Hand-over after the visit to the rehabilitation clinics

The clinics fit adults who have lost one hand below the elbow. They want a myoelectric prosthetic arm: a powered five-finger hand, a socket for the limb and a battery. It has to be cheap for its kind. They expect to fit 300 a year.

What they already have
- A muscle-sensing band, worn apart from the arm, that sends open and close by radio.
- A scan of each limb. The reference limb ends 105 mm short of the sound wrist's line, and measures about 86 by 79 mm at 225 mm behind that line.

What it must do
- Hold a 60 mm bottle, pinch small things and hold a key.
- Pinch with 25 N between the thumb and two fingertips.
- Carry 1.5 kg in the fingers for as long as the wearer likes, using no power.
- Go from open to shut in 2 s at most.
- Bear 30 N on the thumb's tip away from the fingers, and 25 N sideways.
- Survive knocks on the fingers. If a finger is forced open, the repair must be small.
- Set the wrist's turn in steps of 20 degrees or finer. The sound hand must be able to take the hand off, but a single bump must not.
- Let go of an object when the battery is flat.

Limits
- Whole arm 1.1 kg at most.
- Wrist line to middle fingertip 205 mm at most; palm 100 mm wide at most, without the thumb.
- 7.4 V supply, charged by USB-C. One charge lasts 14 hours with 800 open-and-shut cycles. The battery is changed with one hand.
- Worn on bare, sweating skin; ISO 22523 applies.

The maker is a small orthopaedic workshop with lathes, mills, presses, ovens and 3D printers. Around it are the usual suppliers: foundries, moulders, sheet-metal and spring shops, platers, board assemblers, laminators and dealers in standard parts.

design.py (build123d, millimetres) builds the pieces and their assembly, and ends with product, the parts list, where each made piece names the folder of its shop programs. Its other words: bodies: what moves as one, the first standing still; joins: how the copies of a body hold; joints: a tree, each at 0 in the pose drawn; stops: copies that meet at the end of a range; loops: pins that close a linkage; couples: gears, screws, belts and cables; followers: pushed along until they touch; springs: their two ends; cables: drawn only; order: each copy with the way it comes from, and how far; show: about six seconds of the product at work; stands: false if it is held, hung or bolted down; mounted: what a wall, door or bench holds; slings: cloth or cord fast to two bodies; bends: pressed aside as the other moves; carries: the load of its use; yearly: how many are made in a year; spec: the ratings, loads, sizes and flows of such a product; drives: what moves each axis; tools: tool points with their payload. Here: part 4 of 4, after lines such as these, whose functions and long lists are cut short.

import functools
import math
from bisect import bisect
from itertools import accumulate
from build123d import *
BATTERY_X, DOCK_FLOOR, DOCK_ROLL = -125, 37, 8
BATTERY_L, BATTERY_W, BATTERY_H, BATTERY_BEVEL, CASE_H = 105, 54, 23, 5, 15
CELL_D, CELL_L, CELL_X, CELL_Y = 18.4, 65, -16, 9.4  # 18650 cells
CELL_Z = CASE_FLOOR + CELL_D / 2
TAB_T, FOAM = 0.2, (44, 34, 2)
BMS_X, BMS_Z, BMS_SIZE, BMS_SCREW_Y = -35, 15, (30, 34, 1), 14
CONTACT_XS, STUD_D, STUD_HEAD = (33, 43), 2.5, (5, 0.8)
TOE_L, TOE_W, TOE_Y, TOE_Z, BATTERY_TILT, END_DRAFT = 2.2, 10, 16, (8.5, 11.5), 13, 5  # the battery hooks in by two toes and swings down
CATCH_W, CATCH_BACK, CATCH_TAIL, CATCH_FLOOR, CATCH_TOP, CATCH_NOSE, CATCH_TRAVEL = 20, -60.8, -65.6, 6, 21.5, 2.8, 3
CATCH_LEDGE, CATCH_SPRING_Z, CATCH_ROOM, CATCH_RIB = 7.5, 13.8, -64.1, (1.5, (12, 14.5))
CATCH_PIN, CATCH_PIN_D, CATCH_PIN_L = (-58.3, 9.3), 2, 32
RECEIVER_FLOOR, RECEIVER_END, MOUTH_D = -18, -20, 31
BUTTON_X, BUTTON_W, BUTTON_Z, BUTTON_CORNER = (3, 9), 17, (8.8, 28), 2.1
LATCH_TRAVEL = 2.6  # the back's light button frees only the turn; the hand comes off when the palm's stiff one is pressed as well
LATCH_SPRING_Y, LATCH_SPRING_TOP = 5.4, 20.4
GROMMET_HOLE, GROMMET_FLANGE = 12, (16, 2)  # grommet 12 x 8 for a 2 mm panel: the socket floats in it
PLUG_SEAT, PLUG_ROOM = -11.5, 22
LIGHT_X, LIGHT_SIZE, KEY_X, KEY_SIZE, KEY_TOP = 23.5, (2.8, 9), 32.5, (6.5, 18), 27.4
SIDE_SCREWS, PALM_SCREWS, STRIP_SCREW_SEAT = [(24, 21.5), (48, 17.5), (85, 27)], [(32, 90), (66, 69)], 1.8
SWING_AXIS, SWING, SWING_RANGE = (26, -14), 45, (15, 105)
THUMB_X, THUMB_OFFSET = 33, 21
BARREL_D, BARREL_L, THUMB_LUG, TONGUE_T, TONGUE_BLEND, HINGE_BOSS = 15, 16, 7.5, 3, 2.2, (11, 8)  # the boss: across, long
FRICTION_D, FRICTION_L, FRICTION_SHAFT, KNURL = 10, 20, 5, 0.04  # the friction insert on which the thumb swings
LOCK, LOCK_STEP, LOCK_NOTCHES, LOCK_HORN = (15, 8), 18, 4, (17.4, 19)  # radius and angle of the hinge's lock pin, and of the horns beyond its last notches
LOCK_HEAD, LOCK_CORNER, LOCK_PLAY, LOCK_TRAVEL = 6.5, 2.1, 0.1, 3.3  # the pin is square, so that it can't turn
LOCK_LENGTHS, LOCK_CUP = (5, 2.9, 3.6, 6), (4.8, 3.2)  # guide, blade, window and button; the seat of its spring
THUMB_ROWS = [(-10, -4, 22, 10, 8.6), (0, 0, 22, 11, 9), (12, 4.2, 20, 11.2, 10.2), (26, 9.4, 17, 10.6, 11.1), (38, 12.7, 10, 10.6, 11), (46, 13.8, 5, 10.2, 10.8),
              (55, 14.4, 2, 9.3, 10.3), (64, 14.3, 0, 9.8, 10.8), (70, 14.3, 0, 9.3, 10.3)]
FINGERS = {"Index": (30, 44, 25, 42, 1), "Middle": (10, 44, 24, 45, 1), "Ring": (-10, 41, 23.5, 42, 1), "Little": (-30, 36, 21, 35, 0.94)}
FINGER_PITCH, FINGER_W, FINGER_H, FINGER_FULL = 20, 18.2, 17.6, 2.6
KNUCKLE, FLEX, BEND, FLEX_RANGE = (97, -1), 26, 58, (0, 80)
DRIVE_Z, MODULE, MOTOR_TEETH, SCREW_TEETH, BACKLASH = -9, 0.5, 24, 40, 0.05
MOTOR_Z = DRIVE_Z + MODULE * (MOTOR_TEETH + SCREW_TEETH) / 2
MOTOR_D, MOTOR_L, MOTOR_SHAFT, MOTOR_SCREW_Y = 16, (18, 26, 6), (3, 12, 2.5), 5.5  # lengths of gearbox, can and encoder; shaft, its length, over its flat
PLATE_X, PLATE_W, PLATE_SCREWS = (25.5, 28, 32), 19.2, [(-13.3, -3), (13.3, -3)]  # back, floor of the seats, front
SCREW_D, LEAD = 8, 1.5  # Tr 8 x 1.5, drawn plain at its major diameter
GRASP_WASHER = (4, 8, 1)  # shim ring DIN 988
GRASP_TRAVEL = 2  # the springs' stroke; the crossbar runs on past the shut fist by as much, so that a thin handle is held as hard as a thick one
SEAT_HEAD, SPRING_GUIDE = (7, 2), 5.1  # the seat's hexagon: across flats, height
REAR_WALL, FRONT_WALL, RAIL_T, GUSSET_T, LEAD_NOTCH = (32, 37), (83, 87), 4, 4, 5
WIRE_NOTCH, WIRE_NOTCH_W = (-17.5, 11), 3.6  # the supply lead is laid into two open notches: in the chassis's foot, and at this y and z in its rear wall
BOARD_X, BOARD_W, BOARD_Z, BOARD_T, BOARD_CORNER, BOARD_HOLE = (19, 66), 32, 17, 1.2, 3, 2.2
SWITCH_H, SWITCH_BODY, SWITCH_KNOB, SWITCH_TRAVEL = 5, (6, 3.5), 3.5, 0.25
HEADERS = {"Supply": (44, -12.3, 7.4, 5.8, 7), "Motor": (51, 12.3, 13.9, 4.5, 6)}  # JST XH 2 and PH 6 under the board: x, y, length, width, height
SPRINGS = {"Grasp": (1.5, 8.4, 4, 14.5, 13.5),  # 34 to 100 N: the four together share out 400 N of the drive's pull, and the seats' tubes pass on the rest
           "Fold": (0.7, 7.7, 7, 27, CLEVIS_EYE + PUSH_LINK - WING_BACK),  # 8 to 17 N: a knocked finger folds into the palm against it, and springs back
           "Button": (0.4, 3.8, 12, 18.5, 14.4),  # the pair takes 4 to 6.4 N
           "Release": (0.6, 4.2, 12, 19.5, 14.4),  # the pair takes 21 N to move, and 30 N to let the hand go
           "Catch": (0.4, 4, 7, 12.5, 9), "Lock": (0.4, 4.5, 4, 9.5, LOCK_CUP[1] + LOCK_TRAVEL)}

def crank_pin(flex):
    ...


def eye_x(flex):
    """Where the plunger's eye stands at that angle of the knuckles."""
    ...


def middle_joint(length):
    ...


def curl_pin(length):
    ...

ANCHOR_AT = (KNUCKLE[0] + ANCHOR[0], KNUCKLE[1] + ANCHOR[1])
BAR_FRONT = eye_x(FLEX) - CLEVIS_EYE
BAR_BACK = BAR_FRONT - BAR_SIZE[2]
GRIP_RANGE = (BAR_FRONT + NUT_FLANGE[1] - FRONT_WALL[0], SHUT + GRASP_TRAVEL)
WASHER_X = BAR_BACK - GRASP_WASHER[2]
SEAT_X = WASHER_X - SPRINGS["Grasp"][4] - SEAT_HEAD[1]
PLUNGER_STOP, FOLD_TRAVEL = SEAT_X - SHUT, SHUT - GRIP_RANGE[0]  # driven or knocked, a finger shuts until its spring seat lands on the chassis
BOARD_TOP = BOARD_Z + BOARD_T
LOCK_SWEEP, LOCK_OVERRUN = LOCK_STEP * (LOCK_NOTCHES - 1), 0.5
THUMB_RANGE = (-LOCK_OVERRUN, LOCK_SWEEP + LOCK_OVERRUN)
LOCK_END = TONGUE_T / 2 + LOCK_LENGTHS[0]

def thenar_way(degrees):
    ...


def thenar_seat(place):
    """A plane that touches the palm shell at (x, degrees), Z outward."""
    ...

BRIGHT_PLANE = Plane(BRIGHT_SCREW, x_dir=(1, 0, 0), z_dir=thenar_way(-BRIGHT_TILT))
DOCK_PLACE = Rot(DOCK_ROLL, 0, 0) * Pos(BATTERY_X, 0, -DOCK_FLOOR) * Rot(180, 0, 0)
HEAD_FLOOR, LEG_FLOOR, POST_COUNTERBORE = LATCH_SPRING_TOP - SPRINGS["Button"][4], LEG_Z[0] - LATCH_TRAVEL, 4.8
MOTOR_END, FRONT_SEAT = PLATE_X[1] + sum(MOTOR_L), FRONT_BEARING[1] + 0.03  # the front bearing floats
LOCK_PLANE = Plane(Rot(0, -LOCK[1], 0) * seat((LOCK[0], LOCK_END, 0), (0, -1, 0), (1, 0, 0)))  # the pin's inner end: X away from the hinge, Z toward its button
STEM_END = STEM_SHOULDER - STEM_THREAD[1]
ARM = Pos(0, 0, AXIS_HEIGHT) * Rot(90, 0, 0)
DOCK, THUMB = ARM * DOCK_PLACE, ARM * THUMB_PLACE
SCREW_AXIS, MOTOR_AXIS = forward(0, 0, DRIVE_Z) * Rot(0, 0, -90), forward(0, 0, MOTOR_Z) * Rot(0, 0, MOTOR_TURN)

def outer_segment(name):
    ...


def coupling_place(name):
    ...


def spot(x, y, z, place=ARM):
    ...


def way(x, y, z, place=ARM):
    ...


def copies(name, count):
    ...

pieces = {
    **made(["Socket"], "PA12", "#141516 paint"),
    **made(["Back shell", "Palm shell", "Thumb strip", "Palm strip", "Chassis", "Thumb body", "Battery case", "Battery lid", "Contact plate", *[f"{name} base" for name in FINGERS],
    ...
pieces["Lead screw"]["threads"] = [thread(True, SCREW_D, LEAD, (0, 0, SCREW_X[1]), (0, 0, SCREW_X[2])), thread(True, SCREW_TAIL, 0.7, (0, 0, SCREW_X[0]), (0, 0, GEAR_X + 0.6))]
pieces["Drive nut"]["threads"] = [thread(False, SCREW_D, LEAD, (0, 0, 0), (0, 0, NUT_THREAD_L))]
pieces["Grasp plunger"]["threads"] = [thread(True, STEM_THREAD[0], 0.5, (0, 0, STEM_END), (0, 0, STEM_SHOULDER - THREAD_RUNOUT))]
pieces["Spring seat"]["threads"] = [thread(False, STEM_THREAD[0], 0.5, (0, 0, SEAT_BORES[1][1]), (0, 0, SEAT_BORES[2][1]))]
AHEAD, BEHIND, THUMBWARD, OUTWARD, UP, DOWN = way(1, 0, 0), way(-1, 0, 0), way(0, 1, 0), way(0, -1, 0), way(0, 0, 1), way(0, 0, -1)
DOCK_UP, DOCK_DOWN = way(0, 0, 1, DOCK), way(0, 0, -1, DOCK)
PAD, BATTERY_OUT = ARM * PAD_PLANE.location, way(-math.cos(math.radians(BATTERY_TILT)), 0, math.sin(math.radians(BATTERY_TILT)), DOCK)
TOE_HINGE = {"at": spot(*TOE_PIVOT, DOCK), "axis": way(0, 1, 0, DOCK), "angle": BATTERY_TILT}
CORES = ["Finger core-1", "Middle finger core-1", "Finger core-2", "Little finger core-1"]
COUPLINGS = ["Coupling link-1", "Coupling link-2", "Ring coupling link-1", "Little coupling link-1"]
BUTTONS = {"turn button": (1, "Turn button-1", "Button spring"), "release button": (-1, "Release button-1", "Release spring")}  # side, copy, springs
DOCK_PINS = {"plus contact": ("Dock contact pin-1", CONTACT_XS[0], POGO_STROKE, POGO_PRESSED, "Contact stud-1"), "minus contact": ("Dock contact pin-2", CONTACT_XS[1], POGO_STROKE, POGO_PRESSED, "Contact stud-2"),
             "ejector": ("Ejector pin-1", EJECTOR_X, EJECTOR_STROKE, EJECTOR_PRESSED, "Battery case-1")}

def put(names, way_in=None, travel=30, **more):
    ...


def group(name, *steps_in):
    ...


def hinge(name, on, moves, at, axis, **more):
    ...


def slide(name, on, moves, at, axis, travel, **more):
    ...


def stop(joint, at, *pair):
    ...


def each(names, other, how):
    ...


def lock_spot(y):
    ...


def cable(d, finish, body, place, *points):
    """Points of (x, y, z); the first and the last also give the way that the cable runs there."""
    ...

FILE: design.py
bodies = {
    "socket": ["Socket-1"],
    "catch": ["Battery catch-1"],
    **{name: [pin] for name, (pin, *_) in DOCK_PINS.items()},
    "battery": ["Battery case-1", "Battery lid-1", "Gauge window-1", "Foam pad-1", "Cell link-1", "Protection board-1", *copies("Cell", 2), *copies("Cell tab", 2), *copies("Case insert", 2),
                *copies("Protection board screw", 2), *copies("Contact stud", 2), *copies("Lid insert", 4), *copies("Case screw", 4)],
    "hand": ["Wrist plate-1", "Wrist power plug-1", "Chassis-1", "Gear plate-1", "Gearmotor-1", "Rear bearing outer ring-1", "Front bearing outer ring-1", "Knuckle shaft-1", "Anchor rod-1", "Anchor clip-1",
             "Swing stop pin-1", "Friction insert shaft-1", "Torque arm-1", "Torque arm screw-1", "Saddle insert-1",
             "Hand board-1", "Power switch-1", "Supply header-1", "Supply plug-1", "Motor header-1", "Motor plug-1",
             "Back shell-1", "Light guide-1", "Palm shell-1", "Pad plate-1", "Palm pad-1", "Thumb boot-1", "Thumb strip-1", "Palm strip-1", "Side insert-1", "Side screw-1",
             *[copy for name, count in (("Thrust bearing housing washer", 2), ("Knuckle clip", 2), ("Button spring", 2), ("Release spring", 2), ("Button pin", 2),
                                        ("Wrist screw", 4), ("Post insert", 4), ("Wall insert", 2), ("Board insert", 4), ("Gear plate screw", 2), ("Motor screw", 2),
                                        ("Knuckle fork", 4), ("Fork insert", 4), ("Fork screw", 4),
                                        ("Guide rod", 2), ("Board screw", 4), ("Shell insert", 3), ("Shell screw", 3), ("Pad insert", 2), ("Pad screw", 2), ("Strip insert", 5), ("Strip screw", 5))
               for copy in copies(name, count)]],
    **{name: [button] for name, (_, button, _) in BUTTONS.items()},
    "power button": ["Power button-1", "Power switch knob-1"],
    "motor shaft": ["Gearmotor shaft-1", "Motor gear-1", "Gear set screw-1"],
    "lead screw": ["Lead screw-1", "Screw gear-1", "Gear set screw-2", "Bearing nut-1", *copies("Thrust bearing shaft washer", 2), "Rear bearing inner ring-1", "Front bearing inner ring-1"],
    "crossbar": ["Crossbar-1", "Drive nut-1", *copies("Guide bush", 2), *copies("Fold spring", 4)],
    "thumb block": ["Thumb block-1", "Friction insert housing-1", "Hinge pin-1", "Hinge set screw-1"],
    "thumb": ["Thumb body-1", "Thumb sleeve-1", "Lock spring-1", "Cuff tie-1"],
    "thumb lock": ["Lock pin-1"],
}
joins = [
    *each(["Wrist receiver-1", "Catch pin-1"], "Socket-1", "glue"), *each(copies("Dock insert", 2), "Socket-1", "press"),
    *each(copies("Dock contact", 2), "Contact plate-1", "glue"), ["Ejector insert-1", "Contact plate-1", "press"],
    *each(copies("Case insert", 2), "Battery case-1", "press"), *each(copies("Contact stud", 2), "Battery case-1", "glue"),
    *each(copies("Lid insert", 4), "Battery lid-1", "press"), *each(["Gauge window-1", "Foam pad-1"], "Battery lid-1", "glue"),
    *each(copies("Cell", 2), "Cell link-1", "weld"), *[[f"Cell tab-{k}", f"Cell-{k}", "weld"] for k in (1, 2)],
    *each([*copies("Post insert", 4), *copies("Wall insert", 2), *copies("Board insert", 4), *copies("Fork insert", 4), *copies("Guide rod", 2), "Saddle insert-1"], "Chassis-1", "press"),
    *each(copies("Knuckle clip", 2), "Knuckle shaft-1", "snap"), ["Anchor clip-1", "Anchor rod-1", "snap"], ["Friction insert shaft-1", "Torque arm-1", "press"],
    *each(copies("Button pin", 2), "Wrist plate-1", "press"), ["Swing stop pin-1", "Chassis-1", "glue"], ["Rear bearing outer ring-1", "Gear plate-1", "press"], ["Front bearing inner ring-1", "Lead screw-1", "press"],
    *each(["Drive nut-1", *copies("Guide bush", 2)], "Crossbar-1", "press"), ["Friction insert housing-1", "Thumb block-1", "press"], ["Cuff tie-1", "Thumb boot-1", "tie"],
    *each(["Power switch-1", "Supply header-1", "Motor header-1"], "Hand board-1", "solder"), *[[f"{name} plug-1", f"{name} header-1", "press"] for name in HEADERS],
    ["Power button-1", "Power switch knob-1", "glue"], ["Light guide-1", "Back shell-1", "glue"], *each(copies("Shell insert", 3), "Back shell-1", "press"),
    *each([*copies("Pad insert", 2), *copies("Strip insert", 5), "Side insert-1"], "Palm shell-1", "press"), ["Palm pad-1", "Pad plate-1", "glue"], ["Thumb sleeve-1", "Thumb body-1", "press"],
]
joints = [
    # With both buttons pressed the hand also pulls off
    hinge("wrist", "socket", "hand", spot(0, 0, 0), AHEAD, after={"turn button": LATCH_TRAVEL}, holds_by=["Turn button-1", "Wrist receiver-1"]),
    slide("grip", "hand", "crossbar", spot(BAR_BACK, 0, DRIVE_Z), BEHIND, GRIP_RANGE),
    hinge("lead screw", "hand", "lead screw", spot(PLATE_X[1], 0, DRIVE_Z), AHEAD),
    hinge("motor", "hand", "motor shaft", spot(PLATE_X[1], 0, MOTOR_Z), AHEAD),
    hinge("thumb swing", "hand", "thumb block", spot(THUMB_X, *SWING_AXIS), BEHIND, range=[a - SWING for a in SWING_RANGE], holds_by=["Friction insert housing-1", "Friction insert shaft-1"]),
    hinge("thumb", "thumb block", "thumb", spot(0, 0, 0, THUMB), way(0, -1, 0, THUMB), range=list(THUMB_RANGE), after={"thumb lock": LOCK_TRAVEL}, holds_by=["Lock pin-1", "Thumb block-1"]),
    slide("thumb lock", "thumb", "thumb lock", lock_spot(LOCK_END), way(0, 1, 0, THUMB), (0, LOCK_TRAVEL)),
    *[slide(name, "socket", name, spot(x, 0, 0, DOCK), DOCK_UP, (pressed - stroke, pressed)) for name, (_, x, stroke, pressed, _) in DOCK_PINS.items()],
    *[slide(name, "hand", name, spot(sum(BUTTON_X) / 2, 0, side * BUTTON_Z[0]), way(0, 0, -side), (0, LATCH_TRAVEL)) for name, (side, *_) in BUTTONS.items()],
    slide("power button", "hand", "power button", spot(KEY_X, 0, BOARD_TOP + SWITCH_BODY[1]), DOWN, (0, SWITCH_TRAVEL)),
    slide("catch", "socket", "catch", spot(CATCH_PIN[0], 0, CATCH_PIN[1], DOCK), way(-1, 0, 0, DOCK), (0, CATCH_TRAVEL)),
    {"name": "battery", "type": "turn-slide", "on": "socket", "moves": "battery", "at": TOE_HINGE["at"], "axis": BATTERY_OUT, "about": TOE_HINGE["axis"],
     "range": {"turn": [0, BATTERY_TILT], "slide": [0, BATTERY_L + BATTERY_H]}, "comes_out": True, "after": {"catch": CATCH_TRAVEL, "battery.turn": BATTERY_TILT}, "holds_by": ["Battery catch-1", "Battery case-1"]},
]
stops = [
    stop("grip", GRIP_RANGE[0], "Drive nut-1", "Chassis-1"), stop("grip", GRIP_RANGE[1], "Guide bush-1", "Chassis-1"),
    *[stop("thumb swing", a - SWING, "Thumb block-1", other) for a, other in zip(SWING_RANGE, ("Swing stop pin-1", "Chassis-1"))],
    *[stop("thumb", a, "Lock pin-1", "Thumb block-1") for a in THUMB_RANGE],
    stop("thumb lock", 0, "Lock pin-1", "Thumb block-1"), stop("thumb lock", LOCK_TRAVEL, "Lock pin-1", "Thumb body-1"),
    *[stop(name, LATCH_TRAVEL, *bodies[name], "Wrist plate-1") for name in BUTTONS], *[stop(name, 0, *bodies[name], pin) for name, pin in zip(BUTTONS, copies("Button pin", 2))],
    stop("power button", SWITCH_TRAVEL, "Power switch knob-1", "Power switch-1"),
    *[stop("catch", at, "Battery catch-1", "Catch pin-1") for at in (0, CATCH_TRAVEL)], stop("battery.turn", 0, "Battery case-1", "Socket-1"),
]
springs = [
    {"copy": "Lock spring-1", "from": ["thumb", lock_spot(LOCK_END + LOCK_TRAVEL)], "to": ["thumb lock", lock_spot(LOCK_END - LOCK_CUP[1])]},
    {"copy": "Catch spring-1", "from": ["socket", spot(CATCH_ROOM - 1, 0, CATCH_SPRING_Z, DOCK)], "to": ["catch", spot(CATCH_ROOM - 1 + SPRINGS["Catch"][4], 0, CATCH_SPRING_Z, DOCK)]},
    *[{"copy": f"{spring}-{k}", "from": ["hand", spot(sum(BUTTON_X) / 2, side * y, side * HEAD_FLOOR)], "to": [name, spot(sum(BUTTON_X) / 2, side * y, side * LATCH_SPRING_TOP)]}
      for name, (side, _, spring) in BUTTONS.items() for k, y in enumerate((-LATCH_SPRING_Y, LATCH_SPRING_Y), 1)],
]
loops, slings, finger_steps = [], [["Thumb boot-1", "hand", "thumb"]], []
for k, (name, (y, reach, *_)) in enumerate(FINGERS.items(), 1):
    finger, core_copy, coupling_copy, base_copy, sleeve_copy = name.lower(), CORES[k - 1], COUPLINGS[k - 1], f"{name} base-1", f"{name} finger sleeve-1"
    pivot = lambda at: spot(at[0], y, at[1])
    bodies |= {f"{finger} washer": [f"Grasp washer-{k}", f"Grasp spring-{k}"], f"{finger} plunger": [f"{piece}-{k}" for piece in ("Grasp plunger", "Clevis pin", "Spring seat")], f"{finger} push link": [f"Push link-{k}"],
               f"{finger} base": [base_copy, f"Crank pin-{k}", f"Middle joint pin-{k}"], f"{finger} tip": [core_copy, f"Curl pin-{k}", sleeve_copy], f"{finger} coupling link": [coupling_copy]}
    joins += [[f"Clevis pin-{k}", f"Grasp plunger-{k}", "press"], *each([f"Crank pin-{k}", f"Middle joint pin-{k}"], base_copy, "press"), [f"Curl pin-{k}", core_copy, "press"]]
    joints += [slide(f"{finger} fold", "crossbar", f"{finger} washer", spot(BAR_BACK, y, DRIVE_Z), BEHIND, (0, FOLD_TRAVEL), after={"grip": GRIP_RANGE[0]}),
               slide(f"{finger} grasp", f"{finger} washer", f"{finger} plunger", spot(BAR_BACK, y, DRIVE_Z), AHEAD, (0, GRASP_TRAVEL)),
               hinge(f"{finger} push link", f"{finger} plunger", f"{finger} push link", pivot((eye_x(FLEX), DRIVE_Z)), THUMBWARD),
               hinge(f"{finger} knuckle", "hand", f"{finger} base", pivot(KNUCKLE), THUMBWARD, range=[a - FLEX for a in FLEX_RANGE]),
               hinge(f"{finger} middle joint", f"{finger} base", f"{finger} tip", pivot(middle_joint(reach)), THUMBWARD),
               hinge(f"{finger} coupling link", "hand", f"{finger} coupling link", pivot(ANCHOR_AT), THUMBWARD)]
    loops += [{"between": [f"{finger} push link", f"{finger} base"], "at": pivot(crank_pin(FLEX)), "axis": THUMBWARD},
              {"between": [f"{finger} coupling link", f"{finger} tip"], "at": pivot(curl_pin(reach)), "axis": THUMBWARD}]
    stops += [stop(f"{finger} grasp", 0, f"Grasp plunger-{k}", f"Grasp washer-{k}"), stop(f"{finger} grasp", GRASP_TRAVEL, f"Spring seat-{k}", f"Grasp washer-{k}"),
              stop(f"{finger} fold", 0, f"Grasp washer-{k}", "Crossbar-1")]
    springs += [{"copy": f"Grasp spring-{k}", "from": [f"{finger} washer", spot(WASHER_X, y, DRIVE_Z)], "to": [f"{finger} plunger", spot(SEAT_X + SEAT_HEAD[1], y, DRIVE_Z)]},
                {"copy": f"Fold spring-{k}", "from": ["crossbar", spot(BAR_FRONT, y, DRIVE_Z)], "to": [f"{finger} push link", spot(BAR_FRONT + SPRINGS["Fold"][4], y, DRIVE_Z)]}]
    slings += [[sleeve_copy, f"{finger} base", f"{finger} tip"]]
    to_anchor, over_stem = way(-1, 0, 0, coupling_place(name)), [way(STEM_END + BAR_FRONT - WASHER_X - 0.2, 0, 0), way(0, 0, -25)]
    finger_steps += [group(finger, put(core_copy), put(coupling_copy, to_anchor), put(f"Curl pin-{k}", THUMBWARD), put(base_copy, to_anchor, 60), put(f"Middle joint pin-{k}", THUMBWARD),
                           put(sleeve_copy, way(1, 0, 0, outer_segment(name)), 70), put(f"Push link-{k}", BEHIND), put(f"Crank pin-{k}", THUMBWARD),
                           put(f"Grasp plunger-{k}", BEHIND), put(f"Clevis pin-{k}", THUMBWARD), put(f"Fold spring-{k}", BEHIND)),
                     put(f"@{finger}", AHEAD, 60), put(f"Grasp washer-{k}", path=[way(-GRASP_WASHER[2], 0, 0), *over_stem]),
                     group(f"{finger} spring", put(f"Spring seat-{k}"), put(f"Grasp spring-{k}", AHEAD)), put(f"@{finger} spring", path=over_stem)]

strip_ways = [way(*thenar_seat(place).z_dir) for place in SIDE_SCREWS + PALM_SCREWS]
bright_way, along_hinge = way(*BRIGHT_PLANE.z_dir), lambda side: way(0, side, 0, THUMB)
hand_steps = [
    put("Chassis-1"), put([*copies("Post insert", 4), *copies("Wall insert", 2)], BEHIND), put(copies("Board insert", 4), UP), put("Saddle insert-1", BEHIND),
    *[put(copies(name, 4), AHEAD) for name in ("Fork insert", "Knuckle fork", "Fork screw")],
    group("swing", put("Thumb block-1"), put(["Friction insert housing-1", "Friction insert shaft-1"], BEHIND), put("Torque arm-1", BEHIND)),
    put("@swing", path=[way(BARREL_L - FRICTION_L, 0, 0), way(*thenar_way(SWING) * 30)]), put(["Swing stop pin-1", "Torque arm screw-1"], BEHIND, 40),
    group("crossbar", put("Crossbar-1"), put("Drive nut-1", AHEAD), put(copies("Guide bush", 2), BEHIND)),
    put("@crossbar", DOWN), put(copies("Guide rod", 2), AHEAD, 60), put(["Thrust bearing shaft washer-2", "Thrust bearing housing washer-2"], path=[way(2, 0, 0), way(0, 0, -25)]),
    put("Lead screw-1", AHEAD, 100), put(["Front bearing inner ring-1", "Front bearing outer ring-1"], AHEAD),
    group("motor", put("Gear plate-1"), put(["Rear bearing inner ring-1", "Rear bearing outer ring-1"], AHEAD), put(["Gearmotor-1", "Gearmotor shaft-1"], AHEAD), put(copies("Motor screw", 2), BEHIND)),
    put("@motor", BEHIND, 75), put(copies("Gear plate screw", 2), BEHIND), put(["Thrust bearing shaft washer-1", "Thrust bearing housing washer-1"], BEHIND),
    put("Screw gear-1", BEHIND), put("Bearing nut-1", BEHIND), put("Gear set screw-2", way(1, 0, 0, SCREW_AXIS)),
    put("Motor gear-1", BEHIND), put("Gear set screw-1", way(1, 0, 0, MOTOR_AXIS)),
    *finger_steps, put(["Knuckle shaft-1", "Anchor rod-1"], THUMBWARD, 90), put([*copies("Knuckle clip", 2), "Anchor clip-1"], UP),
    group("wrist", put("Wrist plate-1"), put("Wrist power plug-1", BEHIND), put(copies("Button spring", 2), UP), put("Turn button-1", UP),
          put(copies("Release spring", 2), DOWN), put("Release button-1", DOWN), put(copies("Button pin", 2), AHEAD)),
    put("@wrist", BEHIND), put(copies("Wrist screw", 4), BEHIND),
    group("board", put("Hand board-1"), put(["Power switch-1", "Power switch knob-1"], UP), put(["Supply header-1", "Motor header-1"], DOWN), put(["Supply plug-1", "Motor plug-1"], DOWN),
          put("Power button-1", UP)),
    put("@board", UP), put(copies("Board screw", 4), UP),
    group("back", put("Back shell-1"), put([*copies("Shell insert", 3), "Light guide-1"], DOWN)), put("@back", UP, 40),
    group("palm", put("Palm shell-1"), put(copies("Pad insert", 2), way(0, 0, -1, PAD)), *[put(f"Strip insert-{k}", out) for k, out in enumerate(strip_ways, 1)], put("Side insert-1", bright_way)),
    put("@palm", path=[way(0, 0, -10), way(0, 35, -35)]), put(copies("Shell screw", 3), DOWN, 40),
    group("pad", put("Pad plate-1"), put("Palm pad-1", way(0, 0, -1, PAD))), put("@pad", way(0, 0, -1, PAD)), put(copies("Pad screw", 2), way(0, 0, -1, PAD)),
    group("thumb", put("Thumb body-1"), put("Thumb sleeve-1", way(1, 0, 0, THUMB), 50), put("Lock spring-1", along_hinge(-1)), put("Lock pin-1", along_hinge(-1))),
    put("@thumb", path=[way(*LOCK_PLANE.x_dir * 15, THUMB), way(25, 0, 25, THUMB)]), put("Hinge pin-1", along_hinge(-1), 20), put("Hinge set screw-1", BEHIND),
    put("Thumb boot-1", way(1, 0, 0.8, THUMB), 110), put("Cuff tie-1", in_place="tied"), put("Thumb strip-1", way(*thenar_way(10))), put("Palm strip-1", way(*thenar_way(100))),
    *[put(f"Strip screw-{k}", out) for k, out in enumerate(strip_ways, 1)], put("Side screw-1", bright_way),
]
socket_steps = [
    put("Socket-1"), put(copies("Dock insert", 2), DOCK_UP), put("Catch spring-1", path=[way(3, 0, 0, DOCK), way(0, 0, 20, DOCK)]),
    put("Battery catch-1", path=[way(9, 0, 0, DOCK), way(0, 0, 25, DOCK)]), put("Catch pin-1", way(0, 1, 0, DOCK), 60),
    group("receiver", put("Wrist receiver-1"), put(["Wrist O-ring-1", "Socket grommet-1"], AHEAD), put("Wrist power socket-1", AHEAD), put("Socket nut-1", BEHIND)),
    put("@receiver", AHEAD), put("Collar screw-1", OUTWARD), put("Collar screw-2", THUMBWARD),
    group("contacts", put("Contact plate-1"), put("Ejector insert-1", DOCK_UP), put(["Ejector-1", "Ejector pin-1"], DOCK_DOWN),
          *[put([f"Dock contact-{k}", f"Dock contact pin-{k}"], DOCK_UP) for k in (1, 2)]),
    put("@contacts", DOCK_UP, 40), put(copies("Contact plate screw", 2), DOCK_UP),
]
order = [
    *hand_steps, group("socket", *socket_steps), put("@socket", BEHIND, aside={button: way(0, 0, -side * LATCH_TRAVEL) for side, button, _ in BUTTONS.values()}),
    group("battery", put("Battery case-1"), put(copies("Contact stud", 2), DOCK_DOWN), put(copies("Case insert", 2), DOCK_UP),
          group("cells", put("Cell link-1"), put(copies("Cell", 2), way(-1, 0, 0, DOCK)), put(copies("Cell tab", 2), way(-1, 0, 0, DOCK))), put("@cells", DOCK_UP),
          put("Protection board-1", DOCK_UP), put(copies("Protection board screw", 2), DOCK_UP),
          group("lid", put("Battery lid-1"), put([*copies("Lid insert", 4), "Gauge window-1", "Foam pad-1"], DOCK_DOWN)), put("@lid", DOCK_UP), put(copies("Case screw", 4), DOCK_DOWN)),
    put("@battery", BATTERY_OUT, 40, turn=TOE_HINGE, aside={"Battery catch-1": way(-CATCH_TRAVEL, 0, 0, DOCK)}),
]

# Rail 7.4 V, 1.9 A peak: two 18650 cells in series, protection board (5 A, charged through its USB-C port), contact studs, sprung dock contacts, two 22 AWG leads inside the socket,
#   the barrel connector on the wrist's axis, two 22 AWG leads to the supply plug, 2.5 A fuse on the hand board. Taking the battery out cuts everything.
#   The hand's lead is finished on the bench with both its plugs, goes through the wrist plate with the supply plug first, and is laid into its notches before the board goes on.
# Rail 3.3 V, 0.1 A: regulator on the hand board, for the radio module (which hears the muscle-sensing band), the status light and the encoder.
#   The power button switches it on through a transistor, and the radio module holds it on; switched off, or after a watchdog reset, the hand takes a few microamperes.
# Gearmotor: H-bridge on the hand board, limited to 1.8 A by its shunt. The motor plug takes its two leads and the encoder's four-core lead. The screw locks itself: no brake.
#   The H-bridge works down to 4.5 V, below the battery's cut-off. Without power the wearer lets the hand off the wrist, and winds it open with a key.
# The firmware and the sensor band, which is worn apart from the arm, are left out
WIRE, COLOURS = 1.3, {1: "red rubber", -1: "black rubber"}
CELL_END, SOCKET_TAGS, PLUG_TAGS, ENCODER_X = CELL_X + CELL_L, RECEIVER_FLOOR + GROMMET_FLANGE[1] - 12, PLUG_SEAT + 12, MOTOR_END - 3
SUPPLY_AT, MOTOR_AT = ((x, y, BOARD_Z - high - 2) for x, y, _, _, high in HEADERS.values())

cables = [
    *[cable(WIRE, colour, "battery", DOCK, (CELL_X - TAB_T, side * CELL_Y, CELL_Z + 6.5, -1, 0, 0), (BMS_X + 10, side * CELL_Y, BMS_Z + BMS_SIZE[2] + 0.4, -1, 0, -0.2)) for side, colour in COLOURS.items()],
    cable(1, "white rubber", "battery", DOCK, (CELL_END, 0, CELL_Z + 3, -0.6, 0, 1), (CELL_END - 7, 0, 16.6), (15, 0, 16.6), (CELL_X + 4, 0, 16.6), (BMS_X + 12.5, 0, BMS_Z + BMS_SIZE[2] + 0.3, -1, 0, 0)),
    *[cable(WIRE, colour, "battery", DOCK, (x, 0, 4.2, -1, side * 0.1, 0.1), (x - 9, side * 0.9, 4.9), (5, side * 0.9, 4.5), (CELL_X - 3, side * 1.2, 4.8), (BMS_X + 9, side * 3, BMS_Z, 0, 0, 1))
      for x, (side, colour) in zip(CONTACT_XS, COLOURS.items())],
    *[cable(WIRE, colour, "socket", ARM, (*(DOCK_PLACE * Pos(x, 0, -8.5)).position, 0, 0, 1), (BATTERY_X + x + 3, side * 4 + 2, -8), (-76, side * 8, 16), (-58, side * 8, 14), (-46, side * 2, side * 2 + 1),
            (SOCKET_TAGS, 0, side * 1.6, 1, 0, 0))
      for x, (side, colour) in zip(CONTACT_XS, COLOURS.items())],
    *[cable(WIRE, colour, "hand", ARM, (PLUG_TAGS, 0, side * 1.6, 1, 0, 0), (9, -0.8, side * 0.8), (13.5, -6, side * 0.7), (13.8, -16, side * 0.7), (16.5, -22.6, side * 0.7 + 0.3),
            (23, -22.8 + side * 0.5, 8.5 + side * 0.6), *[(x, WIRE_NOTCH[0] + side * 0.7, WIRE_NOTCH[1] + 1.2) for x in (REAR_WALL[0] - 1, REAR_WALL[1])],
            (44, -16.8 + side * 0.7, 12), (54 - side * 0.7, -15.5 + side * 0.5, 7.5), (49, -13 + side * 0.3, 2 + side * 0.7), (SUPPLY_AT[0] + side * 1.25, *SUPPLY_AT[1:], 0, 0, 1))
      for side, colour in COLOURS.items()],
    *[cable(d, colour, "hand", ARM, (MOTOR_AT[0] + pin, *MOTOR_AT[1:], 0, 0, -1), (59 + pin / 2, 13.5, 2.5 + lift), (69, 14.5, 4 + lift), (ENCODER_X, MOTOR_D / 2 - 0.8, MOTOR_Z + lift, 0, -1, 0))
      for d, colour, pin, lift in ((1.1, "red rubber", -5, -1.8), (1.1, "black rubber", -3, -0.4), (1.8, "grey rubber", 2, 1.4))],
]

THUMB_PAD = spot(THUMB_ROWS[-1][0], 0, THUMB_ROWS[-1][1], THUMB)
product = {
    "name": "Myoelectric prosthetic arm", "yearly": 300, "pieces": pieces, "bodies": bodies, "joins": joins, "joints": joints, "stops": stops, "loops": loops,
    "couples": [{"follows": "lead screw", "drive": "grip", "ratio": 360 / LEAD, "between": ["Lead screw-1", "Drive nut-1"]},
                {"follows": "motor", "drive": "lead screw", "ratio": -SCREW_TEETH / MOTOR_TEETH, "between": ["Motor gear-1", "Screw gear-1"]}],
    "followers": [*[{"joint": name, "between": [pin, other], "toward": 1} for name, (pin, *_, other) in DOCK_PINS.items()],
                  *[{"joint": f"{name.lower()} grasp", "between": [f"Spring seat-{k}", "Chassis-1"], "toward": -1} for k, name in enumerate(FINGERS, 1)],
                  *[{"joint": f"{name.lower()} fold", "between": [f"Grasp washer-{k}", "Crossbar-1"], "toward": -1} for k, name in enumerate(FINGERS, 1)]],
    "bends": [["Thumb boot-1", copy] for copy in ("Thumb block-1", "Hinge pin-1", "Hinge set screw-1", "Lock pin-1")],
    "springs": springs, "slings": slings, "cables": cables, "order": order,
    "drives": [{"joint": "grip", "by": ["Gearmotor-1", "Gearmotor shaft-1"], "rated": 252, "peak": 505, "speed": 5.9}],
    "tools": [{"on": "Middle finger core-1", "at": spot(10, 0, -FINGER_H / 2, outer_segment("Middle")), "payload_kg": 1.5}],
    "show": [{"move": {"grip": GRIP_RANGE[0], "thumb lock": LOCK_TRAVEL, "turn button": LATCH_TRAVEL}, "seconds": 0.6},
             {"move": {"wrist": 75, "thumb swing": 95 - SWING, "thumb": LOCK_SWEEP}, "seconds": 1.2}, {"move": {"thumb": LOCK_STEP, "turn button": 0}, "seconds": 0.5},
             {"move": {"thumb lock": 0}, "seconds": 0.2}, {"move": {"grip": 2.5}, "seconds": 1.1}, {"move": {"grip": GRIP_RANGE[0], "turn button": LATCH_TRAVEL}, "seconds": 1.1},
             {"move": {"wrist": 0, "thumb swing": 20 - SWING, "thumb lock": LOCK_TRAVEL}, "seconds": 1.1}, {"move": {"grip": 6.8, "thumb": 0, "turn button": 0}, "seconds": 1.8},
             {"move": {"grip": 0, "thumb swing": 0, "thumb lock": 0}, "seconds": 1.2}],
    "carries": [{"on": ["Middle finger core-1"], "newtons": 15}],
    "spec": {"grams": 860, "volts": 7.4,
             "work": [{"drive": "grip", "by": "motor", "out": "index knuckle", "travel": 79, "newtons": 2970, "rated": 505}],
             "loads": [{"on": "Thumb body-1", "newtons": 30, "way": way(0, 0, 1, THUMB), "at": THUMB_PAD},
                       {"on": "Thumb body-1", "newtons": 25, "way": way(0, 1, 0, THUMB), "at": THUMB_PAD}]},
    "stands": False, "mounted": ["Socket-1"],  # worn on the limb
}
